Machine builders need a hand-operated main switch for their control cabinets: a three-pole, door-mounted rotary load break switch. The operator turns it outside the closed door to cut a machine off under load. Maintenance staff lock it at off before they reach in.

The contacts must close and open briskly however slowly the hand turns. Supply wires come from above and load wires leave below. The electrician wires the switch with the door open and tightens every clamp from behind. The supply clamps stay live at off, so they need a guard that still lets wires be checked. Fronts get hosed down.

It is a middle-priced product, compared closely with its rivals. The maker is an ordinary low-voltage switchgear firm with presses, moulding machines, machining, a toolroom and assembly lines. It buys springs, castings, turned parts, rubber, plating, heat treatment and fasteners.

| Target | Value |
|---|---|
| Yearly volume | 200,000 |
| Rating, IEC 60947-3 | 32 A, 690 V; 11 kW motor at 400 V; 6 kV impulse |
| Fault | 50 kA behind a 40 A fuse |
| Heat lost at 32 A | at most 6.5 W |
| Door | 1 to 4 mm sheet; 22.5 mm hole; four 4 mm holes on a 48 mm square |
| Front unit | within 75 x 75 mm, 40 mm high |
| Depth from door's outer face | at most 70 mm |
| Mass | at most 250 g |
| Hand torque | at most 2.5 N m; end stops survive 5 N m |
| Padlocks | three, 4 to 8 mm shackles, at off only |
| Welded contact | no padlock enters, even at three times the opening torque |
| Copper wire | 1.5 to 16 mm², tightened to 2.5 N m |
| Protection | IP65 in front, finger-safe behind |
| Mechanical life | 50,000 cycles |

---

## What the brief really asks

Three demands pull against each other. The contacts must snap whatever the hand does. A welded contact must still hold the handle away from off. And all clamps face the rear, within 70 mm of depth.

The load cases are 32 A continuously, the fuse's let-through (about 4.5 kA peak, estimated), 2.5 N m on a clamp screw, 5 N m at the end stops, and three times the opening torque against a weld.

## Three poles side by side

| Choice | Taken | Alternative | Why it loses |
|---|---|---|---|
| Poles | side by side at 15 mm pitch, moving along the shaft | three rotary decks stacked on the shaft | the rear deck hides the front decks' screws from the electrician |
| Break | two gaps of 3.5 mm | one gap of 5.5 mm, the clearance for 6 kV | stroke of 6.5 mm instead of 4.5, and a flexible lead in each pole |
| Drive | springs throw the contacts ahead of the hand | handle linked rigidly to the contacts | a slow hand can hold the tips just touching |
| Detent crest | 43.5° of the rotor's 68° | central, at 34° | a weld would stop the handle too near off (below) |

A carrier moves three copper bridges against six fixed strips: 3.5 mm of gap, then 1 mm of overtravel. The strip is 5.6 x 2 mm, or 2.9 A/mm². The bridge's waist is 6.4 x 1.5 mm, or 3.3 A/mm², and somewhat more round its spring pip. The copper between clamps loses only about 0.05 W a pole, so tips and clamps decide the heat.

A contact spring of 5.4 N/mm, squeezed by 3.4 mm, gives 18.4 N, or 9.2 N a tip. The estimated repulsion at 4.5 kA is 7.2 N. A spring of 7.4 N a tip would fall to about 6.7 N when warm and aged, and the tips could lift for a moment at the let-through peak. This one keeps 9.2 x 6.7/7.4 = 8.3 N.

## A snap from two lost motions

The handle turns 90°, the rotor 68° and the cam 45°. The 22° of play between stem and rotor lets the detent throw the rotor ahead of the hand. The 23° between rotor and cam lets the tips both touch and part after the crest. Without it they would do both at the same rotor angle, and one of the two would fall before the crest.

- **Going on**, the tips touch at 32° of the cam, so at 55° of the rotor, past the crest at 43.5°. The throw alone gives 0.9 mm of the overtravel, which takes about 0.05 J of the 0.30 J that the detent gives back.
- **Going off**, they part about 11° after the crest, and the throw alone opens each gap to 2.6 mm.

Two sliders press on the rotor's lobes. Their springs (7.0 N/mm) give 36 N at rest and 60 N at the crest, after 3.5 mm of lift. Going on, that is 2 x 48 N x 3.5 mm = 0.34 J over 0.76 rad, a mean of 0.44 N m. Going off it is 0.30 J over 0.43 rad, or 0.70 N m. With greased friction I estimate peaks of 1.2 and 1.8 N m.

The play would leave the handle loose at both ends. An index wheel on the stem, with two small plungers, draws it home.

The cam's tracks are steep across the gap, where only the return springs resist, and gentle through the overtravel. They are flat at the ends, so 63 N from the carrier cannot turn the cam back. That thrust goes through the cam's drum onto pads beside the carrier's pins.

## A weld must keep the padlock out

If a tip welds, the cam's lip catches the carrier's front pins. The handle has then come back 22 + 23 + 14 = 59° and stops about 31° from off. A torque of 4.5 N m bends the drive by an estimated 16°, to about 15°. At 5.4 N m, three times the estimated opening torque, that becomes 19°, to about 12°. A 4 mm shackle passes only within (8.6 − 4)/24.5 rad = 11° of off. A central crest with the same parting margin would catch the handle near 21°, and the bent drive would let the lock in.

The padlocks pass through three holes in the handle and three closed eyes in a fixed collar. At on, the holes stand 30° from the eyes.

A window in the handle shows the off mark on the front plate. The mark lies on the side that the handle uncovers last, so it is hidden beyond about 24° from off. On the other side it would show at 31°, with a contact welded. A hand that forces the handle to 15° uncovers part of the mark, but only while it pushes.

## Through the door, dry

Four screws clamp the door between mounting plate and front housing. The plate's feet stop the 2 mm gasket at 1.3 mm, a squeeze of 35%. The O-ring has 1.3 mm of room for its 1.5 mm cord, a squeeze of 13%. All cores in the shaft are blind.

The stem slides in the rotor and index wheel to suit the sheet. At 4 mm, its square still engages by over 3 mm. At 1 mm, 0.3 mm remains between the stem's shoulder and the index wheel, no more than the shaft's own end play.

The front plate snaps onto the mounting plate. A lug under the handle meets the ends of a slot in it, so hand abuse bypasses the mechanism.

## Clamps reached from behind

The terminal screw only turns. Its tip bears on the strip, and a steel cage climbs its thread and draws the wire against the strip. The cage opens to 7.2 x 5.6 mm. Driver holes of 6.2 mm keep the 7 mm screw heads captive. A clear cover guards the supply side, with a 2 mm hole at each clamp for a test probe.

## Materials and processes

At 200,000 a year, moulds and press tools pay for themselves, and each mould should also form the snaps, guides and bearings.

| Pieces | Material | Process | What it asks |
|---|---|---|---|
| Handle, front plate, mounting plate, shaft | PA6-GF30 | injection moulding | cores along the shaft; no seam on the seal |
| Cam | PA6-GF30 | injection moulding | parting steps along the tracks |
| Housings, partition | PA6-GF30 V0 | injection moulding | 0.5° draft; four slides for the rear housing |
| Carrier | PBT-GF30 V0 | injection moulding | windows along the pull |
| Rotor, index wheel | acetal | injection moulding | no seam across a flank |
| Sliders, plungers | PA6 | injection moulding | seamless nose |
| Terminal cover | PC V0 | injection moulding | one slide frees the barbs |
| Strips, bridges | copper ETP | blanking, silver plating | one thickness, rounded corners |
| Tips | silver-nickel | pressing, sintering | one shape for all 12 |
| Cages | steel DC01 | folding, tapping, carbonitriding, zinc | lapped ends for thread length |
| Detent, index springs | spring steel | coiling | ground ends |
| Contact, return springs | stainless 304 | coiling | closed ends |
| Gasket | EPDM foam | die cutting | flat |

Bought: O-ring 23 x 1.5, M4 x 10 terminal screws, thread-forming screws of 2.2, 2.9 and 3.5 mm, nylon washers.

## Assembly from the front

1. Weld the tips to strips and bridges, then plate them.
2. Drop strips, cages and screws into the rear housing as sets, then the return springs and the loaded carrier.
3. Add the partition with index wheel and plungers, then turn the cam into the carrier's jaws.
4. Close with the front housing, which holds rotor and sliders. Drive two screws and clip on the cover.
5. At the door, with the switch at off: gasket, mounting plate with shaft and O-ring, four screws, front plate, handle and its screw.

## Check against the brief

| Target | Verdict |
|---|---|
| Volume | not shown; mould cavities, cycle times and assembly time must be worked out, and from them the cost against rivals |
| 32 A, 690 V, 11 kW, 6 kV | to be tested; 7 mm of open gap a pole |
| 50 kA behind fuse | to be tested; estimate 8.3 N a tip when warm and aged, against 7.2 N |
| Heat | to be tested; estimate 5.4 W |
| Door 1 to 4 mm and its holes | holes and 4 mm met; at 1 mm the shaft's end play uses up the stem's 0.3 mm, so its shoulder must move toward the door before release |
| Front unit | met: 67 x 67, 34 mm high |
| Depth | met: 61 mm, or 63 with a 4 mm door |
| Mass | estimate 220 g; to be weighed |
| Hand torque | to be tested; estimate 1.8 N m |
| 5 N m at stops | to be tested; 256 N on the lug's 5.6 mm² of contact is 46 MPa |
| Padlocks | met: 8.3 x 8.5 mm clear at the tightest place |
| Welded contact | missed by estimate: 140 MPa in the carrier, of 125 allowed; still to be tested |
| Wire | rigid stranded 16 mm², about 5.1 mm across, fits the cage's 5.6 mm; fine-stranded or ferruled wire, and clamping at 2.5 N m, to be tested |
| IP65 | to be tested |
| Finger-safe behind | to be tested; the load-side screw heads lie only 1.9 mm behind their 6.2 mm holes, and if the test finger touches them, that side needs a cover too |
| 50,000 cycles | to be tested |

Weak spots, all still open:

- Against a weld, 4.5 N m puts an estimated 117 MPa in the carrier's corners, of 125 allowed. At 5.4 N m, three times the estimated opening torque, it would be 140. The carrier must become at least 1.25 times as strong there, for 140/1.25 = 112 MPa, which may cost room in the partition and rear housing. A quarter more thickness, 8 mm, would leave only 0.1 mm of wall between the carrier's guide and the strips' seats, so the shape of its corners has still to be worked out. This test then decides the carrier, and whether the estimated 1° to spare really keeps a 4 mm shackle out.
- Run dry, the torque would reach about 3 N m, of 2.5 allowed, so grease is essential. The 50,000 cycles must show that it lasts; if it doesn't, the detent springs must be softer.
- Friction can balance the rotor within about 3° of the crest. The contacts are then either at least 2.1 mm open or shut with over 0.7 mm of overtravel. Slow turning must be tried, and the crest's radius made smaller if the rotor stays there.

To the buyer: the model that follows still has the weaker carrier, and the stem's shoulder too near the index wheel for a 1 mm door. Both hold up the switch's release.

design.py (build123d, millimetres) builds the pieces and their assembly, and ends with product, the parts list, where each made piece names the folder of its shop programs. Its other words: bodies: what moves as one, the first standing still; joins: how the copies of a body hold; joints: a tree, each at 0 in the pose drawn; holds_by: the pair that keeps a setting, or hand, or load; stops: copies that meet at the end of a range; couples: gears, screws, belts and cables; followers: pushed along until they touch; springs: their two ends; order: each copy with the way it comes from, and how far; show: about six seconds of the product at work; stands: false if it is held, hung or bolted down; mounted: what a wall, door or bench holds; pushed: stays until it is moved on; yearly: how many are made in a year; spec: the ratings, loads, sizes and flows of such a product; turn: leaves its place by turning; tools: tool points with their payload. Part 1 of 2:

FILE: design.py
"""Door-mounted rotary load break switch: three poles, 32 A, 690 V, padlockable, standing at off."""
from math import cos, degrees, radians, sin, sqrt, tan

from build123d import *


# The handle unit is drawn with z as the height in front of the door's face,
# the body with z as the depth behind it. In both, y is up and the shaft is the z axis.
DRAFT, ROOT = 0.5, 0.6  # least draft of the mouldings, and the radius in their inside corners
DOOR = 2  # sheet of 1 to 4 between gasket and front housing
FIXING, DOOR_HOLE = 48, 22.5  # four-hole door fixing (holes 48), round a central hole
THROW = 90
PLAY = 22  # free play of the stem in the rotor, through which the detent throws it ahead of the hand
LAG = 23  # lost motion between rotor and cam: the contacts make and break only within that throw
CREST = 43.5  # the detent's crest lies nearer to on, so that a welded contact stops the handle well short of a padlock
SWING = THROW - PLAY
CAM_SWING = SWING - LAG

# Front plate
PLATE, PLATE_H, PLATE_R, PLATE_WALL = 67, 8, 3, 2
PLATE_ROOM, PLATE_UNDER = PLATE - 2 * PLATE_WALL, PLATE_H - PLATE_WALL
COLLAR_IN, COLLAR_OUT, COLLAR_H, EYE_TOP = 24.5, 27.3, 22, 19
HOOK_Y, HOOK_W, HOOK_T, HOOK_BARB = 22.1, 6, 1.6, 0.6  # two hooks, hidden under the handle's floor
MARK_AT, MARK_SIZE, MARK_LINE = (-15.5, -3.4), 5.4, 0.8  # on the side uncovered last, so that a handle stopped by a weld hides the off mark
SHACKLE_W, SHACKLE_TOP, SHACKLE_LEAN, SHACKLE_ANGLE, SHACKLES = 8.6, 20, 0.15, 55, 3  # for padlocks of 4 to 8

# Handle
FLOOR_BACK, FLOOR_H, CUP_R, CUP_OUT = 8.3, 10.5, 22.3, 24
RING_R, RING_BACK, RING_H, RING_FLAT = 31.4, 16, 25, 28.7
GROOVE_R, GROOVE_H = 27.7, 22.5  # room for the collar
SCALLOP_R, SCALLOP_AT, SCALLOPS = 13, 42.4, 8
GRIP_TAIL, GRIP_TIP, GRIP_W, GRIP_BACK, GRIP_H, GRIP_WALL = -6.5, 33.5, 12.8, 14.5, 34, 2.2
WINDOW_R, WINDOW_IN, WINDOW_W = 19.6, 10.5, 13.4
SCREW_X, SCREW_SEAT = 8.8, 30.8
STOP_AT, STOP_ARC, STOP_R, STOP_W, STOP_H = 45, 16, 19.5, 3.5, 1.9  # lug under the floor

# Mounting plate, gasket and shaft
FOOT_D, WASHER_SEAT, WASHER_T = 7, 2.5, 0.5
GASKET, GASKET_R, GASKET_T, GASKET_HOLE, GASKET_SCREW = 62, 1.5, 2, 31, FOOT_D + 0.2
MOUNT, MOUNT_BACK, MOUNT_H, MOUNT_RIB = PLATE_ROOM - 0.2, 1.3, 2.9, 1.2
LEAF_L, LEAF_H, LEAF_ROOM = 25, 2.8, 5
JOURNAL_R, JOURNAL_H, FLANGE_R, FLANGE_BACK, FLANGE_H = 11.6, 5.9, 14.5, 0.3, 1.5
SEAL_BORE, CORD, GLAND_R, GLAND_FROM, GLAND_H = 23, 1.5, 12.9, 2, 3.9
BLADE_W, BLADE_H, BLADE_CORE_X, BLADE_CORE_H, PILOT_L = 7.6, 29, 7.7, 18, 9
STEM_D, STEM_FLATS, STEM_END, SQUARE, SQUARE_END = 11, 7, 12, 6.5, 19

# Front housing
CASE, CASE_R, CASE_WALL, CASE_FLOOR, SEAM, SPIGOT_H = 56, 4, 1.6, 4, 12.6, 0.9
CASE_ROOM = CASE - 2 * CASE_WALL
CASE_SCREWS = [(15, 23.3), (-15, -23.3)]
CASE_SEAT, BOSS_END, BOSS_R = 4.7, 6.5, 3
GUIDE_FROM, GUIDE_T, CAM_STOP_R, CAM_STOP_T, PAD_W = 11.2, 1.8, 11.3, 1.4, 10

# Detent rotor and index wheel; flanks, sliders and their guides are greased
# A flank is an arc: its centre's distance from the axis and angle from the lobe, and its radius.
ON_FLANK, OFF_FLANK, CREST_R, WAIST_R = (7, 60, 10.2), (4.6, 35, 8.2), 0.8, 7.8
HUB_R, LUG_W, LUG_R, SOCKET_END = 7, 4.2, 9.7, 13.1
ROTOR_OFF = 90 - CREST  # the lobes' angle at off
WHEEL_FLANK, WHEEL_R, WHEEL_FACE, PIVOT_R = (4, 25, 5.6), 7.9, 15.2, 2.5
NOSE_R, NOSE_ANGLE, SLIDER_PLAY = 1.2, 50, 0.1
SLIDER_W, SLIDER_L, SLIDER_SEAT = 8.3, 13, 2.2  # lengths count from the centre of the nose
PLUNGER_W, PLUNGER_L, PLUNGER_SEAT = 6.1, 9.2, 1.4
INDEX_FROM, INDEX_TO, INDEX_WALL = 8, 19, 1.1

# Cam, greased
DRUM_R, DRUM_WALL, DRUM_FRONT, DISC_FACE, DISC_END = 12.3, 2, 9.3, 12.8, 15
WING_FROM, WING_TO = 29, 120  # degrees between which no pin of the carrier passes the disc
TRACK_R, TRACK_T, TRACK_OFF = 15.8, 6, 16.8
RISE_FROM, TOUCH_AT, RISE_TO, EASE, RUN_OUT, OVERRUN = 18, 32, 43, 2.5, 4, 1.5  # degrees of the cam

# Rear housing
PITCH = 15
POLES = (-PITCH, 0, PITCH)
BODY_W, BODY_H, SHOULDER, BODY_END, STEP_H = 45.4, 43.4, 57.5, 61, 28
BODY_TOP = BODY_H / 2
RIM, RIM_FRONT, RIM_H = 12.8, 31.6, 3
ENTRY_W, ENTRY_TIP, ENTRY_FRONT, ENTRY_BACK = 9.6, 32.6, 34.4, 42.6
FUNNEL_FROM, FUNNEL, FUNNEL_ANGLE = 2, 1.1, 55
RIDGE_W, RIDGE_H = 5, 2.5
SIDE_SLOT_FROM, SIDE_SLOT_RAMP, SIDE_SLOT_TO, SIDE_SLOT_W, SIDE_SLOT_DEEP = 32, 6, 48.7, 3.5, 0.7
FLANGE_END, DECK, ROOM_END, POCKET_END = 14.4, 23, 59, 56  # depths inside
CHAMBER_W, CHAMBER_Y, WELL_Y, LIP_Y, LEDGE_Y = 12, 20.2, 3.6, 4.5, 6
BARRIER_Y, BARRIER_T = 11.1, 1.4  # wall between contacts and terminals
CAGE_Y, TERMINAL_Y, DRIVER_HOLE = 16, 15.7, 6.2  # for a PZ2 driver's shank of 6
PARTITION_T, PARTITION_W, PROP_L, SHROUD_T, SHROUD_H = 1.5, 2 * PITCH + CHAMBER_W - 0.2, 8, 1.2, 6
PARTITION_FACE = DECK - PARTITION_T
VENT_L, VENT_W, WALL_CORE_L, WALL_CORE_W, WALL_CORE_DEEP, SPRING_PIN = 7, 1.2, 38, 1.4, 8, 15

# Contacts and terminals
STRIP_T, STRIP_W, STRIP_FACE, STRIP_FROM, STRIP_TO, EAR_W, EAR_L = 2, 5.6, 41, 4.9, 19.7, 11.3, 3
STRIP_BACK = STRIP_FACE + STRIP_T
TIP_D, TIP_H, TIP_DOME, TIP_Y = 4, 1, 12, 7.3
GAP, WIPE = 3.5, 1
STROKE = GAP + WIPE
DRUM_BACK = TRACK_OFF + STROKE
BRIDGE_T, BRIDGE_L, BRIDGE_W, WAIST_W, WAIST_L, PIP_D, PIP_H = 1.5, 19.4, 8, 6.4, 6.8, 3.2, 0.8
BRIDGE_BACK = STRIP_FACE - 2 * TIP_H - GAP
BRIDGE_FACE = BRIDGE_BACK - BRIDGE_T
CARRIER_T, BAR_FACE, BAR_BACK, FRAME_W, SILL, TUBE_W, TUBE_END = 6.4, 23.2, 27.4, 11.2, 2, 6.8, 49
ARM_IN, ARM_OUT, ARM_W, PIN_D, PIN_IN, JAW_PLAY = 16.1, PITCH + FRAME_W / 2, 10, 5, 12.6, 0.3
JAW = PIN_D + TRACK_T + JAW_PLAY
BRACE_T, BRACE_END = 1.2, 35
CAGE_T, CAGE_W, CAGE_L, CAGE_BEND, WIRE_ROOM = 2, 7.2, 7.4, 1, 5.6
CAGE_H, CAGE_LAP = WIRE_ROOM + STRIP_T, CAGE_T + 0.05
CAGE_INNER_END, CAGE_OUTER_END = CAGE_W / 2 - 0.8, -CAGE_W / 2 - 0.4
APRON_W, APRON_H, APRON_Y = 5, 6.5, 3.9
APRON_ROOT = APRON_Y - CAGE_T - CAGE_BEND
TERMINAL_D, TERMINAL_L, TERMINAL_PITCH = 4, 10, 0.7

# Terminal cover
COVER_FRONT, COVER_TOP, COVER_KNEE, COVER_EAVE = 31, 37.6, 48.4, 27
COVER_WALL, COVER_ROOF, DIVIDER_FRONT, CUTOUT_W, CUTOUT_END = 1.1, 1.5, 36, 10, 45
BARB, BARB_FROM, BARB_TO, BARB_H, PEG_L, PROBE_Y = 0.7, 35, 37.5, 2.2, 1.5, 16.7


def level(z):
    return Plane.XY.offset(z)


def facing_down(z):
    return Plane((0, 0, z), x_dir=(1, 0, 0), z_dir=(0, 0, -1))


def polar(r, angle):
    return r * cos(radians(angle)), r * sin(radians(angle))


def both_sides(half):
    """A closed outline from its right half."""
    return half + [(-x, y) for x, y in reversed(half)]


def flank_at(flank, turned, beyond):
    """The distance from the axis to a point that lies so far beyond a flank, when the lobe is turned aside."""
    offset, angle, radius = flank
    along, across = polar(offset, angle + turned)
    return along + sqrt((radius + beyond) ** 2 - across ** 2)


SLIDER_REST, PLUNGER_REST = flank_at(OFF_FLANK, CREST, NOSE_R), flank_at(WHEEL_FLANK, THROW / 2, NOSE_R)
SLIDER_LIFT = flank_at(OFF_FLANK, 0, -CREST_R) + CREST_R + NOSE_R - SLIDER_REST
PLUNGER_LIFT = WHEEL_R + NOSE_R - PLUNGER_REST

# Springs: wire, outside diameter, active coils, free length, fitted length
DETENT_SPRING = (1, 6.6, 8.25, 20.1, CASE_ROOM / 2 - SLIDER_REST - SLIDER_SEAT)
INDEX_SPRING = (0.7, 4.5, 8.5, 14.9, INDEX_TO - PLUNGER_REST - PLUNGER_SEAT)
CONTACT_SPRING = (0.65, 5, 3.5, 9, BRIDGE_FACE - BAR_BACK)  # about 9 N a tip, against the repulsion at the fuse's let-through of 4.5 kA
RETURN_SPRING = (0.4, 4, 10, 25, ROOM_END - BRIDGE_BACK - SILL)

FLIP = Rot(180, 0, 0)
FROM_BASE, FROM_TOP = (Align.CENTER, Align.CENTER, Align.MIN), (Align.CENTER, Align.CENTER, Align.MAX)
LEFT, LOW, HIGH, CORNER = (Align.MIN, Align.CENTER), (Align.CENTER, Align.MIN), (Align.CENTER, Align.MAX), (Align.MIN, Align.MIN)


def shackle_ways(bottom, top, inside, outside):
    """Three radial ways for padlocks, between two radii. They widen from their round top toward the bottom."""
    with BuildPart() as ways:
        for k in range(SHACKLES):
            with BuildSketch(Rot(0, 0, SHACKLE_ANGLE + k * 360 / SHACKLES) * Plane.YZ.location) as way:
                Polygon(*both_sides([(SHACKLE_W / 2 + SHACKLE_LEAN, bottom), (SHACKLE_W / 2 - SHACKLE_LEAN, top)]), align=None)
                fillet(way.vertices().group_by(Axis.Y)[-1], 3)
            extrude(amount=outside + 1)
        Cylinder(outside, 2 * GRIP_H, mode=Mode.INTERSECT)
        Cylinder(inside, 2 * GRIP_H, mode=Mode.SUBTRACT)
    return ways.part


HANDLE_WAYS = (FLOOR_BACK, SHACKLE_TOP, CUP_R, RING_R + 1)
COLLAR_EYES = (PLATE_UNDER, EYE_TOP, COLLAR_IN - 0.1, COLLAR_OUT + 0.1)


def make_handle():
    with BuildPart() as handle:
        with BuildSketch(Plane.XZ) as section:
            Polygon((0, FLOOR_BACK), (CUP_OUT + 1, FLOOR_BACK), (CUP_OUT + 1, RING_BACK), (RING_R, RING_BACK), (RING_R - 0.5, RING_H - 1.3),
                    (RING_FLAT, RING_H), (CUP_R + 0.5, RING_H), (CUP_R, FLOOR_H), (0, FLOOR_H), align=None)
            fillet(section.vertices().group_by(Axis.Y)[-1], 1.5)
            fillet(section.vertices().sort_by(Axis.X)[-2], 0.5)
        revolve(axis=Axis.Z)
        with BuildSketch(facing_down(RING_H)):  # finger scallops; the grip stands in the place of the first
            with PolarLocations(SCALLOP_AT, SCALLOPS - 1, 360 / SCALLOPS, 360 - 360 / SCALLOPS):
                Circle(SCALLOP_R + 0.3)
        extrude(amount=RING_H - RING_BACK + 1, taper=2, mode=Mode.SUBTRACT)
        with BuildPart() as grip:
            with BuildSketch(level(FLOOR_H)):
                with Locations((GRIP_TAIL, 0)):
                    Rectangle(GRIP_TIP - GRIP_TAIL, GRIP_W, align=LEFT)
            extrude(amount=GRIP_H - FLOOR_H, taper=1.2)
            chamfer(grip.edges().group_by(Axis.Z)[-1].sort_by(Axis.X)[0], 2.4)
            fillet(grip.edges().filter_by(lambda e: e.center().X > 0 and e.center().Z > FLOOR_H + 1), 0.6)
        with BuildSketch(Plane.XZ):  # groove for the collar
            Polygon((CUP_OUT, FLOOR_BACK), (GRIP_TIP + 2, FLOOR_BACK), (GRIP_TIP + 2, GRIP_BACK), (GROOVE_R, GRIP_BACK),
                    (GROOVE_R - 0.2, GROOVE_H), (CUP_OUT + 0.3, GROOVE_H), align=None)
        revolve(axis=Axis.Z, mode=Mode.SUBTRACT)
        with BuildSketch(level(FLOOR_BACK)):  # the hollow grip takes the shaft's blade
            with Locations((-BLADE_W / 2 - 0.2, 0)):
                RectangleRounded(CUP_R + BLADE_W / 2, BLADE_W + 0.2, 1, align=LEFT)
            with Locations((CUP_OUT + 0.5, 0)):
                RectangleRounded(GRIP_TIP - GRIP_WALL - CUP_OUT - 0.5, BLADE_W + 0.2, 1, align=LEFT)
        extrude(amount=GRIP_H - GRIP_WALL - FLOOR_BACK, taper=DRAFT, mode=Mode.SUBTRACT)
        with Locations((SCREW_X, 0, BLADE_H)):
            Box(BLADE_W, BLADE_W + 1, GRIP_H - BLADE_H - 1, align=FROM_BASE)
        with Locations((SCREW_X, 0, GRIP_H)):
            CounterBoreHole(1.25, 2.3, GRIP_H - SCREW_SEAT)
        with BuildSketch(level(FLOOR_BACK)) as window:
            Circle(WINDOW_R)
            with Locations((-WINDOW_R - 1, 0)):
                Rectangle(WINDOW_R + 1 - WINDOW_IN, WINDOW_W, align=LEFT, mode=Mode.INTERSECT)
            fillet(window.vertices().filter_by(lambda v: abs(v.Y) > 1), 1)
        extrude(amount=FLOOR_H - FLOOR_BACK, mode=Mode.SUBTRACT)
        add(shackle_ways(*HANDLE_WAYS), mode=Mode.SUBTRACT)  # closed by the floor's edge; the outer wall is open to the back, as slides can't stand at 120 degrees
        with BuildSketch(Plane.XZ.rotated((0, 0, STOP_AT - STOP_ARC / 2))):  # stop lug
            with Locations((STOP_R, FLOOR_BACK)):
                Rectangle(STOP_W, STOP_H, align=HIGH)
        revolve(axis=Axis.Z, revolution_arc=STOP_ARC)
    return handle.part


def make_front_plate():
    with BuildPart() as plate:
        with BuildSketch():
            RectangleRounded(PLATE, PLATE, PLATE_R)
        extrude(amount=PLATE_H, taper=2)
        fillet(plate.edges().group_by(Axis.Z)[-1], PLATE_WALL)
        with BuildSketch():
            RectangleRounded(PLATE_ROOM, PLATE_ROOM, 1.2)
        extrude(amount=PLATE_UNDER, taper=1, mode=Mode.SUBTRACT)
        with BuildSketch(Plane.XZ):
            Polygon((COLLAR_IN, PLATE_H), (COLLAR_OUT, PLATE_H), (COLLAR_OUT - 0.2, COLLAR_H), (COLLAR_IN + 0.2, COLLAR_H), align=None)
        revolve(axis=Axis.Z)
        add(shackle_ways(*COLLAR_EYES), mode=Mode.SUBTRACT)  # closed eyes that meet the handle's ways at off only; they are cored through the plate
        with BuildSketch(level(PLATE_UNDER)):  # quadrant in which the shaft's blade swings
            with Locations((-BLADE_W / 2 - 0.5, BLADE_W / 2 + 0.5)):
                Rectangle(PLATE, PLATE, align=(Align.MIN, Align.MAX))
            Circle(BLADE_W / 2 + 1)
            Circle(JOURNAL_R + 0.5, mode=Mode.INTERSECT)
        extrude(amount=PLATE_WALL, mode=Mode.SUBTRACT)
        with BuildSketch(Plane.XZ.rotated((0, 0, STOP_AT - STOP_ARC / 2 - THROW))):  # slot whose ends stop the handle's lug at off and on
            with Locations((STOP_R, PLATE_H)):
                Rectangle(STOP_W + 1, PLATE_WALL, align=HIGH)
        revolve(axis=Axis.Z, revolution_arc=THROW + STOP_ARC, mode=Mode.SUBTRACT)
        with BuildSketch(level(PLATE_H)):  # the two marks by which the window is read: a ring at off, and a bar at on
            with Locations(MARK_AT):
                Circle(MARK_SIZE / 2)
                Circle(MARK_SIZE / 2 - MARK_LINE, mode=Mode.SUBTRACT)
            with Locations((MARK_AT[1], -MARK_AT[0])):
                Rectangle(MARK_LINE, MARK_SIZE)
        extrude(amount=-0.3, mode=Mode.SUBTRACT)
        with BuildSketch(Plane.YZ):  # square barbs catch behind the mounting plate's leaves, and let go only to a blade
            tip = MOUNT_BACK + 0.2
            Polygon((HOOK_Y + 0.3, tip), (HOOK_Y + HOOK_T - 0.2, tip), (HOOK_Y + HOOK_T, PLATE_UNDER), (HOOK_Y, PLATE_UNDER), (HOOK_Y, MOUNT_H),
                    (HOOK_Y - HOOK_BARB, MOUNT_H), (HOOK_Y - HOOK_BARB, MOUNT_H - 0.3), align=None)
            mirror(about=Plane.YZ)
        extrude(amount=HOOK_W / 2, both=True)
        with BuildSketch(level(PLATE_UNDER)):  # windows for that blade and for the mould, which a locked handle covers
            with GridLocations(0, 2 * HOOK_Y - HOOK_T, 1, 2):
                Rectangle(HOOK_W + 1, HOOK_T)
        extrude(amount=PLATE_WALL, mode=Mode.SUBTRACT)
    return plate.part


def make_mounting_plate():
    with BuildPart() as plate:
        with BuildSketch(level(MOUNT_BACK)):
            RectangleRounded(MOUNT, MOUNT, 1.5)
        extrude(amount=PLATE_UNDER - MOUNT_BACK, taper=1)
        with BuildSketch(facing_down(PLATE_UNDER)):  # pockets leave a rim, a hub and ribs
            RectangleRounded(MOUNT - 2 * MOUNT_RIB - 0.4, MOUNT - 2 * MOUNT_RIB - 0.4, 1)
            Circle(FLANGE_R + 1.5, mode=Mode.SUBTRACT)
            Rectangle(PLATE, MOUNT_RIB, mode=Mode.SUBTRACT)
            with GridLocations(LEAF_L + MOUNT_RIB, 0, 2, 1):
                Rectangle(MOUNT_RIB, PLATE, mode=Mode.SUBTRACT)
        extrude(amount=PLATE_UNDER - MOUNT_H, taper=1, mode=Mode.SUBTRACT)
        fillet(plate.edges().group_by(Axis.Z)[1], ROOT / 2)
        with Locations((0, 0, MOUNT_BACK)), GridLocations(0, 2 * HOOK_Y, 1, 2):  # the gasket seals round these openings
            Box(LEAF_L - 0.4, LEAF_ROOM, MOUNT_H - MOUNT_BACK, align=FROM_BASE, mode=Mode.SUBTRACT)
        with BuildSketch(Plane.YZ):  # leaves that give way to the front plate's hooks
            face, top = HOOK_Y - 0.1, MOUNT_H + LEAF_H
            Polygon((face - MOUNT_RIB, MOUNT_H), (face, MOUNT_H), (face, top - 0.8), (face - 0.5, top), (face - MOUNT_RIB, top), align=None)
            mirror(about=Plane.YZ)
        extrude(amount=(LEAF_L + 1) / 2, both=True)
        with BuildSketch(Plane.XZ):  # flange recess, the seal's lead-in of 20 degrees, gland and bearing
            Polygon((0, MOUNT_BACK), (FLANGE_R + 0.3, MOUNT_BACK), (FLANGE_R + 0.3, FLANGE_H + 0.1), (GLAND_R + 0.35, FLANGE_H + 0.1), (GLAND_R, FLANGE_H + 1.05),
                    (GLAND_R, GLAND_H), (JOURNAL_R + 0.12, GLAND_H), (JOURNAL_R + 0.12, PLATE_UNDER), (0, PLATE_UNDER), align=None)
        revolve(axis=Axis.Z, mode=Mode.SUBTRACT)
        with GridLocations(FIXING, FIXING, 2, 2):  # feet stand on the door, so that the screws come tight with the gasket squeezed by 35%
            Cylinder(FOOT_D / 2, MOUNT_BACK, align=FROM_BASE)
        with Locations((0, 0, MOUNT_H)), GridLocations(FIXING, FIXING, 2, 2):
            CounterBoreHole(2, FOOT_D / 2 + 0.2, MOUNT_H - WASHER_SEAT)
    return plate.part


def make_gasket():  # at its free thickness, which the mounting plate squeezes
    with BuildPart() as gasket:
        with BuildSketch():
            RectangleRounded(GASKET, GASKET, GASKET_R)
            Circle(GASKET_HOLE / 2, mode=Mode.SUBTRACT)
            with GridLocations(FIXING, FIXING, 2, 2):
                Circle(GASKET_SCREW / 2, mode=Mode.SUBTRACT)
        extrude(amount=GASKET_T)
    return gasket.part


def make_shaft():
    with BuildPart() as shaft:
        with BuildSketch(Plane.XZ):  # flange, a shoulder that keeps the greased seal off the lead-in, and journal, cored from behind
            Polygon((0, GLAND_H), (JOURNAL_R - 2, GLAND_H), (JOURNAL_R - 1.9, FLANGE_BACK), (FLANGE_R, FLANGE_BACK), (FLANGE_R, FLANGE_H),
                    (GLAND_R - 0.2, FLANGE_H), (GLAND_R - 0.2, GLAND_FROM), (JOURNAL_R, GLAND_FROM), (JOURNAL_R, JOURNAL_H - 0.8), (JOURNAL_R - 0.3, JOURNAL_H), (0, JOURNAL_H), align=None)
        revolve(axis=Axis.Z)
        with BuildSketch(level(JOURNAL_H)) as blade:
            with Locations((-BLADE_W / 2, 0)):
                Rectangle(JOURNAL_R - 0.4 + BLADE_W / 2, BLADE_W, align=LEFT)
            fillet(blade.vertices().group_by(Axis.X)[0], BLADE_W / 2 - 0.3)
            fillet(blade.vertices().group_by(Axis.X)[-1], 2.5)
        extrude(amount=BLADE_H - JOURNAL_H, taper=DRAFT)
        with BuildSketch(facing_down(GLAND_H)):  # two flats key the stem: at off it enters no rotor that stands at on
            Circle(STEM_D / 2 + 0.1)
            Rectangle(STEM_FLATS + 0.2, 2 * STEM_D, mode=Mode.INTERSECT)
        extrude(amount=GLAND_H + STEM_END, taper=DRAFT)
        with BuildSketch(facing_down(-STEM_END)):  # square for the index wheel
            RectangleRounded(SQUARE, SQUARE, 1)
        extrude(amount=SQUARE_END - STEM_END, taper=DRAFT)
        chamfer(shaft.edges().group_by(Axis.Z)[0], 0.5)
        fillet(shaft.edges().filter_by_position(Axis.Z, GLAND_H - 0.01, GLAND_H + 0.01), ROOT)
        with Locations((0, 0, FLANGE_BACK + 1)), PolarLocations(0, 2, 45, 180):  # ribs brace the stem's root
            Box(2 * JOURNAL_R - 2, 2, GLAND_H - FLANGE_BACK - 0.5, align=FROM_BASE)
        with BuildSketch(facing_down(BLADE_H)):  # all cores are blind, so that no water passes
            with Locations((1.5, 0)):
                SlotOverall(7, 4)
        extrude(amount=BLADE_H - JOURNAL_H, taper=DRAFT, mode=Mode.SUBTRACT)
        with Locations((0, 0, -SQUARE_END)):
            Cone(1.8, 1.55, SQUARE_END + GLAND_H, align=FROM_BASE, mode=Mode.SUBTRACT)
        with Locations((BLADE_CORE_X, 0, GLAND_H)):
            Cone(1.6, 1.4, BLADE_CORE_H - GLAND_H, align=FROM_BASE, mode=Mode.SUBTRACT)
        with Locations((SCREW_X, 0, BLADE_H)):
            Cone(0.8, 0.9, PILOT_L, align=FROM_TOP, mode=Mode.SUBTRACT)
    return shaft.part


def lug_ways(start, swing):
    """A bearing for the rotor's hub, with two slots in which its lugs swing from that angle on."""
    with BuildSketch() as ways:
        for angle in (start, start + swing):
            Rectangle(4 * LUG_R, LUG_W, rotation=angle)
        with PolarLocations(0, 2):
            Polygon((0, 0), polar(2 * LUG_R, start), polar(2 * LUG_R, start + swing), align=None)
        Circle(LUG_R + 0.2, mode=Mode.INTERSECT)
        Circle(HUB_R + 0.12)
    return ways.sketch


def make_front_housing():
    with BuildPart() as case:
        with BuildSketch(facing_down(SEAM)):
            RectangleRounded(CASE, CASE, CASE_R)
        extrude(amount=SEAM - DOOR, taper=DRAFT)
        with BuildSketch(facing_down(SEAM)):
            RectangleRounded(CASE_ROOM + 0.1, CASE_ROOM + 0.1, CASE_R - 1)
        extrude(amount=SEAM - CASE_FLOOR, taper=DRAFT, mode=Mode.SUBTRACT)
        fillet(case.edges().group_by(Axis.Z)[1], ROOT)
        with Locations((0, 0, DOOR)):  # spigot that centres the body in the door's hole
            Cone(DOOR_HOLE / 2 - 0.3, DOOR_HOLE / 2 - 0.15, SPIGOT_H, align=FROM_TOP)
        with Locations((0, 0, CASE_FLOOR)), GridLocations(FIXING, FIXING, 2, 2):  # bosses for the fixing screws
            Cone(3.7, 3.55, SEAM - CASE_FLOOR, align=FROM_BASE)
        with BuildSketch(level(CASE_FLOOR)):
            with Locations((SLIDER_W / 2 + SLIDER_PLAY, GUIDE_FROM)):  # guides over the sliders' whole length
                Rectangle(GUIDE_T, (CASE - CASE_WALL) / 2 - GUIDE_FROM, align=CORNER)
            mirror(about=Plane.YZ)
            mirror(about=Plane.XZ)
            for side, start, align in ((1, DRUM_R, Align.MIN), (-1, CAM_STOP_R, Align.MAX)):  # stops for the ends of the cam's tracks, clear of the lobes
                with PolarLocations(start, 2, side * (CAM_SWING + RUN_OUT + OVERRUN)):
                    Rectangle(TRACK_R - start, CAM_STOP_T, align=(Align.MIN, align))
        extrude(amount=SEAM - CASE_FLOOR, taper=DRAFT)
        with BuildSketch(level(CASE_FLOOR)):  # pads take the cam's thrust right beside the carrier's pins
            with PolarLocations(DRUM_R - DRUM_WALL, 2):
                Rectangle(DRUM_WALL - 0.1, PAD_W, align=LEFT)
        extrude(amount=DRUM_FRONT - CASE_FLOOR, taper=DRAFT)
        with Locations(*[(x, y, CASE_FLOOR) for x, y in CASE_SCREWS]):
            Cone(4.4, 4.3, BOSS_END + 1 - CASE_FLOOR, align=FROM_BASE)
        with Locations(*[(x, y, BOSS_END) for x, y in CASE_SCREWS]):
            Cylinder(BOSS_R + 0.05, 1, align=FROM_BASE, mode=Mode.SUBTRACT)
        with Locations(*[Pos(x, y, DOOR) * FLIP for x, y in CASE_SCREWS]):
            CounterBoreHole(1.6, 3, CASE_SEAT - DOOR, BOSS_END)
        with Locations((0, 0, DOOR)), GridLocations(FIXING, FIXING, 2, 2):
            Cone(1.45, 1.35, SEAM - DOOR, align=FROM_BASE, mode=Mode.SUBTRACT)
        with BuildSketch(level(CASE_FLOOR)):  # the slots' ends stop the rotor
            add(lug_ways(ROTOR_OFF, SWING))
        extrude(amount=-CASE_FLOOR, mode=Mode.SUBTRACT)
    return case.part


def lobe(lower, upper):
    """A pointed lobe along x, between two flanks."""
    with BuildSketch() as outline:
        for (offset, angle, radius), side, mode in ((lower, 1, Mode.ADD), (upper, -1, Mode.INTERSECT)):
            with Locations(polar(offset, side * angle)):
                Circle(radius, mode=mode)
    return outline.sketch


def make_rotor():
    face = DOOR - SPIGOT_H + 0.1
    with BuildPart() as rotor:
        with BuildSketch(level(CASE_FLOOR)) as lobes:
            with PolarLocations(0, 2):
                add(lobe(ON_FLANK, OFF_FLANK))
            Circle(WAIST_R)
            fillet(lobes.vertices(), CREST_R)
        extrude(amount=SEAM - CASE_FLOOR, taper=DRAFT)
        with BuildSketch(level(face)):  # both journals have two solid lugs: stops in front, the cam's dogs behind
            Rectangle(2 * LUG_R + 1, LUG_W)
            Circle(LUG_R, mode=Mode.INTERSECT)
            Circle(HUB_R)
        extrude(amount=DISC_END - face)
        chamfer(rotor.edges().group_by(Axis.Z)[-1], 0.4)
        with BuildSketch(level(face)):  # the stem's flats swing freely between these faces; clearance gives the last of the play
            for side in (1, -1):
                Rectangle(STEM_FLATS + 0.25, 2 * STEM_D, rotation=PLAY / 2 - ROTOR_OFF + side * (PLAY / 2 - 0.7))
            Circle(STEM_D / 2 + 0.2, mode=Mode.INTERSECT)
        extrude(amount=SOCKET_END - face, taper=DRAFT, mode=Mode.SUBTRACT)
        with Locations((0, 0, SOCKET_END)):  # runs on the index wheel's hub
            Cylinder(STEM_D / 2 + 0.2, DISC_END - SOCKET_END, align=FROM_BASE, mode=Mode.SUBTRACT)
    return rotor.part


def rise(turned):
    """The carrier's travel at this angle of the cam: steep across the gap, gentle through the wipe, with eased corners."""
    def past(corner):
        return max(turned - corner, min(max(turned - corner + EASE, 0), 2 * EASE) ** 2 / (4 * EASE))

    return GAP * (past(RISE_FROM) - past(TOUCH_AT)) / (TOUCH_AT - RISE_FROM) + WIPE * (past(TOUCH_AT) - past(RISE_TO)) / (RISE_TO - TOUCH_AT)


def track(section, steps=24):
    """One track. section(front, rear) gives its points (r, z) from the depths of the lip's faces, each a function of r."""
    pin, wires = [polar(PIN_D / 2, a) for a in range(30, 151, 3)], []
    for k in range(steps + 1):
        turned = k * (CAM_SWING + 2 * RUN_OUT) / steps - RUN_OUT
        points = section(lambda r: TRACK_OFF - TRACK_T - PIN_D / 2 + max(rise(turned + degrees(s / r)) + z for s, z in pin),  # the faces that round pins sweep
                         lambda r: TRACK_OFF + PIN_D / 2 + min(rise(turned + degrees(s / r)) - z for s, z in pin))
        wires.append(Wire.make_polygon([(*polar(r, -turned), z) for r, z in points]))
    return Solid.make_loft(wires)


def make_cam():
    inside = DRUM_R - DRUM_WALL
    with BuildPart() as cam:
        with BuildSketch(level(DISC_FACE)):  # two wings carry the hand's torque round the slots
            with PolarLocations(0, 2):
                Polygon((0, 0), polar(2 * TRACK_R, WING_FROM), polar(2 * TRACK_R, WING_TO), align=None)
            Circle(TRACK_R, mode=Mode.INTERSECT)
            Circle(DRUM_R - 0.2)
        extrude(amount=DISC_END - DISC_FACE)
        with PolarLocations(0, 2):  # the lip's rear face closes the contacts, its front face tears them open; the drum bears on pad or partition
            add(track(lambda front, rear: [(inside + 0.1, DRUM_FRONT), (DRUM_R - 0.1, DRUM_FRONT), (DRUM_R, front(DRUM_R)), (TRACK_R, front(TRACK_R)),
                                           (TRACK_R, rear(TRACK_R)), (DRUM_R, rear(DRUM_R)), (DRUM_R - 0.1, DRUM_BACK), (inside + 0.1, DRUM_BACK), (inside, SEAM + 1)]))
        with BuildSketch(level(DISC_FACE)):
            add(lug_ways(ROTOR_OFF, LAG))
        extrude(amount=DISC_END - DISC_FACE, mode=Mode.SUBTRACT)
    return cam.part


def make_index_wheel():  # its notches draw the handle home through the free play, at off and at on
    back = PARTITION_FACE - 0.1
    with BuildPart() as wheel:
        with BuildSketch(level(WHEEL_FACE)):
            with PolarLocations(0, 4, THROW / 2):
                add(lobe(WHEEL_FLANK, WHEEL_FLANK))
            Circle(WHEEL_R, mode=Mode.INTERSECT)
        extrude(amount=back - WHEEL_FACE, taper=DRAFT)
        with Locations((0, 0, WHEEL_FACE)):
            Cylinder(STEM_D / 2 + 0.08, WHEEL_FACE - SOCKET_END - 0.2, align=FROM_TOP)
        chamfer(wheel.edges().group_by(Axis.Z)[0], 0.4)
        with Locations((0, 0, back)):
            Cylinder(PIVOT_R, PARTITION_T, align=FROM_BASE)
        with BuildSketch(level(SOCKET_END)):
            RectangleRounded(SQUARE + 0.1, SQUARE + 0.1, 1)
        extrude(amount=back - 1 - SOCKET_END, taper=DRAFT, mode=Mode.SUBTRACT)
    return wheel.part


def make_slider(width, length, seat, spring):  # z runs outward from the centre of the nose
    point = NOSE_R / sin(radians(NOSE_ANGLE))
    with BuildPart() as slider:
        with BuildSketch(facing_down(length)):
            RectangleRounded(width, width, 0.8)
        extrude(amount=length + point, taper=DRAFT)
        with BuildSketch(Plane.XZ) as nose:
            Polygon((0, -point), *both_sides([((length + point) * tan(radians(NOSE_ANGLE)), length)]), align=None)
            fillet(nose.vertices().sort_by(Axis.Y)[0], NOSE_R)
        extrude(amount=width, both=True, mode=Mode.INTERSECT)
        with Locations((0, 0, seat)):
            Cone(spring[1] / 2 + 0.1, spring[1] / 2 + 0.2, length - seat, align=FROM_BASE, mode=Mode.SUBTRACT)
    return slider.part


def make_detent_slider():
    return make_slider(SLIDER_W, SLIDER_L, SLIDER_SEAT, DETENT_SPRING)


def make_index_plunger():
    return make_slider(PLUNGER_W, PLUNGER_L, PLUNGER_SEAT, INDEX_SPRING)


def round_carrier(margin):
    """The outline of the carrier's bar and arms, larger by a margin."""
    with BuildSketch() as outline:
        Rectangle(2 * ARM_OUT, CARRIER_T + 2 * margin)
        with GridLocations(ARM_IN + ARM_OUT + 1, 0, 2, 1):
            Rectangle(ARM_OUT - ARM_IN + 1 + 2 * margin, ARM_W + 2 * margin)
    return outline.sketch


def make_partition():
    with BuildPart() as partition:
        with BuildSketch(level(PARTITION_FACE)):
            RectangleRounded(PARTITION_W, 2 * CHAMBER_Y - 0.2, 1)
            add(round_carrier(0.25), mode=Mode.SUBTRACT)  # ways for the jaws
            Rectangle(2 * PIN_IN - 0.6, ARM_W)
            Circle(PIVOT_R + 0.1, mode=Mode.SUBTRACT)
        extrude(amount=PARTITION_T)
        for start, front in ((INDEX_FROM, WHEEL_FACE), (TRACK_R, SEAM + 0.1)):  # guides of the plungers; outside the cam they also back the sliders
            with BuildSketch(level(PARTITION_FACE)):
                with Locations((0, start)):
                    Rectangle(PLUNGER_W + 2 * (SLIDER_PLAY + INDEX_WALL), INDEX_TO + INDEX_WALL - start, align=LOW)
                    Rectangle(PLUNGER_W + 2 * SLIDER_PLAY, INDEX_TO - start, align=LOW, mode=Mode.SUBTRACT)
                mirror(about=Plane.XZ)
            extrude(amount=front - PARTITION_FACE, taper=DRAFT)
        with BuildSketch(facing_down(PARTITION_FACE)):  # props take the housing screws' clamp, and a screwdriver's push, to the front housing's floor
            with Locations((PARTITION_W / 2 - 0.3, BARRIER_Y)):
                Rectangle(PROP_L, BARRIER_T, align=(Align.MAX, Align.CENTER))
                Rectangle(BARRIER_T, PROP_L, align=(Align.MAX, Align.CENTER))
            mirror(about=Plane.YZ)
            mirror(about=Plane.XZ)
        extrude(amount=PARTITION_FACE - CASE_FLOOR, taper=DRAFT)
        with BuildSketch(level(DECK)):  # barriers stop the wires and hold the strips on their ledges
            with GridLocations(PITCH, 2 * BARRIER_Y, 3, 2):
                Rectangle(CHAMBER_W - 0.3, BARRIER_T)
        extrude(amount=STRIP_FACE - DECK, taper=DRAFT)
        with BuildSketch(level(DECK)):  # shrouds guide the carrier's bar, and shut each pole off from its neighbours and from the cam
            with GridLocations(PITCH, 0, 3, 1):
                Rectangle(CHAMBER_W - 0.3, BODY_H)
            add(round_carrier(0.25 + SHROUD_T), mode=Mode.INTERSECT)
            add(round_carrier(0.25), mode=Mode.SUBTRACT)
        extrude(amount=SHROUD_H, taper=DRAFT)
    return partition.part


def make_carrier():
    sill_end, rear_pin = BRIDGE_BACK + SILL, TRACK_OFF + PIN_D / 2
    with BuildPart() as carrier:
        with BuildSketch(Plane.XZ):
            with Locations((0, BAR_FACE)):
                Rectangle(2 * PITCH, BAR_BACK - BAR_FACE, align=LOW)
                with GridLocations(PITCH, 0, 3, 1):
                    Rectangle(FRAME_W, sill_end - BAR_FACE, align=LOW)
                    Rectangle(TUBE_W, TUBE_END - BAR_FACE, align=LOW)
        extrude(amount=CARRIER_T / 2, taper=DRAFT)
        with BuildSketch(Plane.XZ):  # the arms bear the hand's force against a welded contact
            front = rear_pin - JAW - PIN_D / 2 - 0.3
            with Locations((0, front)), GridLocations(ARM_IN + ARM_OUT, 0, 2, 1):
                Rectangle(ARM_OUT - ARM_IN, BAR_BACK - 0.5 - front, align=LOW)
            with Locations((0, BAR_FACE)), GridLocations(2 * ARM_OUT - BRACE_T, 0, 2, 1):  # and run on as braces beside the outer windows
                Rectangle(BRACE_T, BRACE_END - BAR_FACE, align=LOW)
        extrude(amount=ARM_W / 2, taper=DRAFT)
        with BuildSketch(Plane.XZ.offset(CARRIER_T / 2)):  # a bridge enters at the wide end and its waist drops into the narrow one
            wide, narrow, step = BRIDGE_W / 2 + 0.2, WAIST_W / 2 + 0.2, BRIDGE_FACE - WIPE - 1.2
            with GridLocations(PITCH, 0, 3, 1):
                Polygon(*both_sides([(wide, BAR_BACK - 0.03), (wide, step), (narrow, step), (narrow, BRIDGE_BACK + 0.03)]), align=None)
        extrude(amount=-CARRIER_T / 2, taper=DRAFT, mode=Mode.SUBTRACT)
        mirror(about=Plane.XZ)
        for side in (1, -1):  # two pins in each jaw
            with BuildSketch(Plane.YZ.offset(side * (PIN_IN + ARM_IN + 1) / 2)):
                with Locations((0, rear_pin), (0, rear_pin - JAW)):
                    Circle(PIN_D / 2)
            extrude(amount=(ARM_IN + 1 - PIN_IN) / 2, both=True)
        with Locations(*[(x, 0, BAR_BACK - 0.5) for x in POLES]):
            Cone(PIP_D / 2 + 0.15, PIP_D / 2 - 0.2, 2, align=FROM_BASE)
        with Locations(*[(x, 0, sill_end) for x in POLES]):
            Cone(RETURN_SPRING[1] / 2 + 0.15, RETURN_SPRING[1] / 2 + 0.27, TUBE_END - sill_end, align=FROM_BASE, mode=Mode.SUBTRACT)
    return carrier.part


# Right halves of the stamped outlines: x, y, corner radius
STRIP_HALF = [(STRIP_W / 2, STRIP_FROM, 1), (STRIP_W / 2, BARRIER_Y + 0.2 - EAR_L, 1), (EAR_W / 2, BARRIER_Y + 0.2 - EAR_L, 1),
              (EAR_W / 2, BARRIER_Y + 0.2, 1), (STRIP_W / 2, BARRIER_Y + 0.2, 1), (STRIP_W / 2, STRIP_TO, 1)]
BRIDGE_HALF = [(BRIDGE_W / 2, -BRIDGE_L / 2, 1.5), (BRIDGE_W / 2, -WAIST_L / 2, 0.35), (WAIST_W / 2, -WAIST_L / 2, 0.35),
               (WAIST_W / 2, WAIST_L / 2, 0.35), (BRIDGE_W / 2, WAIST_L / 2, 0.35), (BRIDGE_W / 2, BRIDGE_L / 2, 1.5)]


def copper_blank(half, thickness):
    with BuildPart() as blank:
        with BuildSketch() as outline:
            Polygon(*both_sides([(x, y) for x, y, _ in half]), align=None)
            for x, y, r in half:
                fillet(outline.vertices().filter_by(lambda v: abs(abs(v.X) - x) + abs(v.Y - y) < 1e-6), r)
        extrude(amount=thickness)
    return blank.part


def make_fixed_strip():
    return copper_blank(STRIP_HALF, STRIP_T)


def make_bridge():
    with BuildPart() as bridge:
        add(copper_blank(BRIDGE_HALF, BRIDGE_T))
        Cylinder(PIP_D / 2, BRIDGE_T + PIP_H, align=FROM_BASE)  # half-sheared pip for the spring
        Cylinder(PIP_D / 2, PIP_H, align=FROM_BASE, mode=Mode.SUBTRACT)
    return bridge.part


def make_contact_tip():
    with BuildPart() as tip:
        with BuildSketch(Plane.XZ):
            with Locations((0, TIP_H - TIP_DOME)):
                Circle(TIP_DOME)
            Rectangle(TIP_D / 2, 2 * TIP_H, align=(Align.MIN, Align.MIN), mode=Mode.INTERSECT)
        revolve(axis=Axis.Z)
    return tip.part


def make_cage():  # one strip folded round, its ends overlapped and tapped together
    inner, outer, lap = CAGE_W / 2, CAGE_W / 2 + CAGE_T, CAGE_H + CAGE_LAP
    with BuildPart() as cage:
        with BuildSketch(Plane.XZ) as section:
            Polygon((CAGE_OUTER_END, lap), (inner, lap), (inner, 0), (-inner, 0), (-inner, CAGE_H), (CAGE_INNER_END, CAGE_H), (CAGE_INNER_END, CAGE_H + CAGE_T),
                    (-outer, CAGE_H + CAGE_T), (-outer, -CAGE_T), (outer, -CAGE_T), (outer, lap + CAGE_T), (CAGE_OUTER_END, lap + CAGE_T), align=None)
            for x, r in ((inner, CAGE_BEND), (outer, CAGE_BEND + CAGE_T)):
                fillet(section.vertices().filter_by(lambda v: abs(abs(v.X) - x) < 1e-6), r)
        extrude(amount=CAGE_L / 2, both=True)
        with Locations((0, APRON_ROOT, CAGE_BEND)):  # relief for the apron
            Box(2 * outer, CAGE_L, CAGE_BEND + CAGE_T, align=(Align.CENTER, Align.MIN, Align.MAX), mode=Mode.SUBTRACT)
        with BuildSketch(Plane.YZ) as apron:  # leads a wire in, and shuts the way behind the floor as the cage rises
            Polygon((0, 0), (0, -CAGE_T), (APRON_Y - CAGE_T, -CAGE_T), (APRON_Y - CAGE_T, -APRON_H), (APRON_Y, -APRON_H), (APRON_Y, 0), align=None)
            for y, r in ((APRON_Y - CAGE_T, CAGE_BEND), (APRON_Y, CAGE_BEND + CAGE_T)):
                fillet(apron.vertices().filter_by(lambda v: abs(v.X - y) < 1e-6).sort_by(Axis.Y)[-1], r)
        extrude(amount=APRON_W / 2, both=True)
        with Locations((0, TERMINAL_Y - CAGE_Y, CAGE_H - 1)):
            Cylinder(TERMINAL_D / 2, 4 * CAGE_T, align=FROM_BASE, mode=Mode.SUBTRACT)
    return cage.part


def housing_rooms():
    """All that is hollow in the rear housing from the front."""
    lean = 2 * (DECK - SEAM) * tan(radians(DRAFT))
    with BuildPart() as rooms:
        with BuildSketch(level(SEAM)):
            RectangleRounded(2 * PITCH + CHAMBER_W + lean, 2 * CHAMBER_Y + lean, ROOT + lean / 2)
        extrude(amount=DECK - SEAM, taper=DRAFT)
        with BuildSketch(level(DECK)):  # the carrier's bar crosses the pole walls
            Rectangle(2 * PITCH, 2 * WELL_Y - 0.2)
        extrude(amount=BAR_BACK + STROKE + 0.5 - DECK, taper=DRAFT)
        for near, far, depth in ((-CHAMBER_Y, CHAMBER_Y, STRIP_FACE - 0.8),  # pole chambers
                                 (-WELL_Y, WELL_Y, ROOM_END),  # wells that guide the carrier
                                 (LIP_Y, CHAMBER_Y, STRIP_BACK),  # seats of the strips
                                 (LEDGE_Y, BARRIER_Y - BARRIER_T / 2, ROOM_END),  # rooms for arc gas
                                 (BARRIER_Y + BARRIER_T / 2, CHAMBER_Y, POCKET_END)):  # terminal pockets
            with BuildSketch(level(DECK)):
                with GridLocations(PITCH, near + far, 3, 2 if near > 0 else 1):
                    RectangleRounded(CHAMBER_W, far - near, ROOT)
            extrude(amount=depth - DECK, taper=DRAFT)
        with Locations(*[(x, 0, ROOM_END - SPRING_PIN) for x in (-PITCH, PITCH)]):  # pins for the return springs
            Cone(1.15, 1.35, SPRING_PIN, align=FROM_BASE, mode=Mode.SUBTRACT)
    return rooms.part


def on_top(y):
    """A plane at height y that faces down, with the depth as its y."""
    return Plane.XZ.offset(-y)


def make_rear_housing():
    with BuildPart() as entries:
        with BuildSketch(Plane.XZ.offset(BODY_TOP)):
            with Locations(*[(x, RIM_FRONT) for x in POLES]):
                RectangleRounded(RIM, RIM, 1, align=LOW)
        extrude(amount=RIM_H, taper=1)
        fillet(entries.edges().group_by(Axis.Y)[0], 0.6)
        with Locations(*[(x, -BODY_TOP, ENTRY_BACK) for x in POLES]):
            Box(RIDGE_W, RIDGE_H, SHOULDER - ENTRY_BACK, align=(Align.CENTER, Align.MAX, Align.MIN))
        with BuildSketch(Plane.XZ.offset(BODY_TOP)):  # notches for the cover's barbs
            with Locations(*[(x * (PITCH + RIM / 2), BARB_FROM - 0.2) for x in (1, -1)]):
                Rectangle(2 * BARB + 0.2, BARB_TO - BARB_FROM + 0.3, align=LOW)
        extrude(amount=RIM_H, mode=Mode.SUBTRACT)
    with BuildPart() as mouth:
        with BuildSketch(on_top(BODY_TOP + RIM_H)):
            Polygon((0, ENTRY_TIP), *both_sides([(ENTRY_W / 2, ENTRY_FRONT), (ENTRY_W / 2, ENTRY_BACK)]), align=None)
        extrude(amount=FUNNEL_FROM, taper=1)
        for depth, taper in ((FUNNEL, FUNNEL_ANGLE), (BODY_TOP + RIM_H - FUNNEL_FROM - FUNNEL - CHAMBER_Y + 0.3, DRAFT)):  # a funnel leads the wire into the cage
            extrude(mouth.faces().sort_by(Axis.Y)[0], amount=depth, taper=taper)
    with BuildPart() as housing:
        with Locations((0, 0, SEAM)):
            Box(BODY_W, BODY_H, SHOULDER - SEAM, align=FROM_BASE)
            Box(BODY_W, STEP_H, BODY_END - SEAM, align=FROM_BASE)
        fillet(housing.edges().filter_by(Axis.Y).group_by(Axis.Z)[-1], 1)
        with BuildSketch(level(SEAM)):  # flange and screw bosses
            RectangleRounded(CASE, CASE, CASE_R)
            with GridLocations(FIXING, FIXING, 2, 2):  # room for the fixing screws' points
                Circle(1.8, mode=Mode.SUBTRACT)
        extrude(amount=FLANGE_END - SEAM)
        with Locations(*[(x, y, BOSS_END) for x, y in CASE_SCREWS]):
            Cone(BOSS_R - 0.1, BOSS_R - 0.02, SEAM - BOSS_END, align=FROM_BASE)
        with Locations(*[(x, y, BOSS_END) for x, y in CASE_SCREWS]):
            Cone(1.2, 1.12, FLANGE_END - BOSS_END, align=FROM_BASE, mode=Mode.SUBTRACT)
        with PolarLocations(0, 2):
            add(entries.part)
            with GridLocations(PITCH, 0, 3, 1):
                add(mouth.part, mode=Mode.SUBTRACT)
        add(housing_rooms(), mode=Mode.SUBTRACT)
        with BuildSketch(level(POCKET_END)):  # screwdriver holes, smaller than the screws' heads
            with GridLocations(PITCH, 2 * TERMINAL_Y, 3, 2):
                Circle(DRIVER_HOLE / 2)
        extrude(amount=BODY_END - POCKET_END, mode=Mode.SUBTRACT)
        with BuildSketch(level(ROOM_END)):  # vents
            with GridLocations(PITCH, LEDGE_Y + BARRIER_Y - BARRIER_T / 2, 3, 2):
                SlotOverall(VENT_L, VENT_W)
        extrude(amount=BODY_END - ROOM_END, mode=Mode.SUBTRACT)
        with BuildSketch(facing_down(BODY_END)):  # the pole walls are cored where they meet the back
            with GridLocations(PITCH, 0, 2, 1):
                SlotOverall(WALL_CORE_L, WALL_CORE_W, rotation=90)
        extrude(amount=WALL_CORE_DEEP, taper=DRAFT, mode=Mode.SUBTRACT)
        with BuildSketch(Plane.XZ):  # side slots, which run out toward the front
            side, floor = BODY_W / 2, BODY_W / 2 - SIDE_SLOT_DEEP
            Polygon((side, SIDE_SLOT_FROM), (side, SIDE_SLOT_TO), (floor, SIDE_SLOT_TO), (floor, SIDE_SLOT_FROM + SIDE_SLOT_RAMP), align=None)
            mirror(about=Plane.YZ)
        extrude(amount=SIDE_SLOT_W / 2, both=True, mode=Mode.SUBTRACT)
    return housing.part


COVER_SLOPE = Plane((0, COVER_TOP, COVER_KNEE), x_dir=(1, 0, 0), z_dir=(0, BODY_END - COVER_KNEE, COVER_TOP - COVER_EAVE))


def cover_outside():
    with BuildPart() as outside:
        with BuildSketch(level(COVER_FRONT)):
            Rectangle(BODY_W + 0.2, COVER_TOP, align=LOW)
        extrude(amount=BODY_END - COVER_FRONT, taper=DRAFT)
        fillet(outside.edges().filter_by(Axis.Y).group_by(Axis.Z)[-1], 1)
        split(bisect_by=COVER_SLOPE, keep=Keep.BOTTOM)
    return outside.part

def make_terminal_cover():
    skirt = STEP_H / 2 + 0.1
    with BuildPart() as bays:
        with BuildSketch(level(COVER_FRONT)):
            with Locations((0, COVER_TOP - COVER_ROOF)):
                Rectangle(BODY_W - 2 * COVER_WALL + 0.2, COVER_TOP, align=HIGH)
        extrude(amount=SHOULDER - COVER_FRONT, taper=DRAFT)
        split(bisect_by=COVER_SLOPE.offset(-COVER_ROOF), keep=Keep.BOTTOM)
        with BuildSketch(on_top(COVER_TOP)):  # dividers
            with GridLocations(PITCH, 0, 2, 1):
                Polygon(*both_sides([(COVER_WALL / 2 - 0.05, DIVIDER_FRONT), (COVER_WALL / 2 + 0.15, SHOULDER)]), align=None)
        extrude(amount=COVER_TOP - BODY_TOP, mode=Mode.SUBTRACT)
    with BuildPart() as cover:
        add(cover_outside())
        with BuildSketch(Plane.YZ):  # the body's shoulder and step
            Polygon((0, COVER_FRONT), (BODY_TOP, COVER_FRONT), (BODY_TOP, SHOULDER), (skirt, SHOULDER), (skirt + 0.1, BODY_END), (0, BODY_END), align=None)
        extrude(amount=BODY_W, both=True, mode=Mode.SUBTRACT)
        add(bays.part, mode=Mode.SUBTRACT)
        with BuildSketch(on_top(COVER_TOP)) as cutouts:
            with GridLocations(PITCH, 0, 3, 1):
                Polygon(*both_sides([(CUTOUT_W / 2 + 0.1, COVER_FRONT), (CUTOUT_W / 2 - 0.05, CUTOUT_END)]), align=None)
            fillet(cutouts.vertices().group_by(Axis.Y)[-1], CUTOUT_W / 2 - 0.3)
        extrude(amount=2 * COVER_ROOF, mode=Mode.SUBTRACT)
        with BuildSketch(on_top(BODY_TOP + BARB_H)):  # barbs, freed by prising the side walls apart
            edge, wall = PITCH + RIM / 2 - BARB, BODY_W / 2 - COVER_WALL + 0.2
            Polygon((wall, BARB_FROM), (wall, BARB_TO), (edge, BARB_TO), (edge, BARB_TO - 0.5), align=None)
            mirror(about=Plane.YZ)
        extrude(amount=BARB_H)
        with BuildSketch(level(SHOULDER - PEG_L)):  # pegs that plug the screwdriver holes
            with Locations(*[(x, TERMINAL_Y) for x in POLES]):
                Circle(DRIVER_HOLE / 2 - 0.1)
            with Locations((0, skirt)):
                Rectangle(BODY_W, BODY_H, align=LOW, mode=Mode.INTERSECT)
        extrude(amount=PEG_L)
        with BuildSketch(level(SHOULDER + COVER_ROOF)):  # the thick back is cored out
            with Locations((0, skirt + COVER_ROOF)):
                RectangleRounded(BODY_W - 3 * COVER_ROOF, COVER_EAVE - skirt - 2 * COVER_ROOF + 0.5, 1, align=LOW)
        extrude(amount=BODY_END - SHOULDER, mode=Mode.SUBTRACT)
        with Locations(*[(x, PROBE_Y, BODY_END) for x in POLES]):  # for a test probe
            Hole(1)
    return cover.part


def make_spring(wire, outer, coils, free, fitted):
    with BuildPart() as spring:
        with BuildSketch():
            Circle(outer / 2)
            Circle(outer / 2 - wire, mode=Mode.SUBTRACT)
        extrude(amount=fitted)
    return spring.part


def make_tapping_screw(d, length):
    """Pan head with a cross recess."""
    head_r, head_h = 0.95 * d, 0.83 * d
    with BuildPart() as screw:
        with BuildSketch(Plane.XZ) as section:
            Polygon((0, -length), (0.1 * d, -length), (d / 2, 0.8 * d - length), (d / 2, 0), (head_r, 0), (head_r, head_h), (0, head_h), align=None)
            fillet(section.vertices().group_by(Axis.Y)[-1].sort_by(Axis.X)[-1], 0.4 * d)
        revolve(axis=Axis.Z)
        with BuildSketch(facing_down(head_h)):
            Rectangle(d, 0.25 * d)
            Rectangle(0.25 * d, d)
        extrude(amount=0.45 * d, taper=8, mode=Mode.SUBTRACT)
    return screw.part


def make_terminal_screw():  # ISO 7048 M4, recess Z2
    with BuildPart() as screw:
        Cylinder(3.5, 2.6, align=FROM_BASE)
        Cylinder(TERMINAL_D / 2, TERMINAL_L, align=FROM_TOP)
        chamfer(screw.edges().group_by(Axis.Z)[0], 0.4)
        with BuildSketch(facing_down(2.6)):
            Rectangle(4, 1)
            Rectangle(1, 4)
        extrude(amount=1.8, taper=8, mode=Mode.SUBTRACT)
    return screw.part


def make_sealing_washer():  # ISO 7092 M3.5 in nylon
    with BuildPart() as washer:
        with BuildSketch():
            Circle(3.5)
            Circle(1.85, mode=Mode.SUBTRACT)
        extrude(amount=WASHER_T)
    return washer.part


def make_shaft_seal():
    with BuildPart() as seal:
        Torus((SEAL_BORE + CORD) / 2, CORD / 2)
    return seal.part


AXIS_Z = PLATE / 2
FRONT = Plane((0, 0, AXIS_Z), x_dir=(1, 0, 0), z_dir=(0, -1, 0)).location
REAR = Plane((0, 0, AXIS_Z), x_dir=(-1, 0, 0), z_dir=(0, 1, 0)).location
POLE_AT = [REAR * Pos(x, 0) for x in POLES]
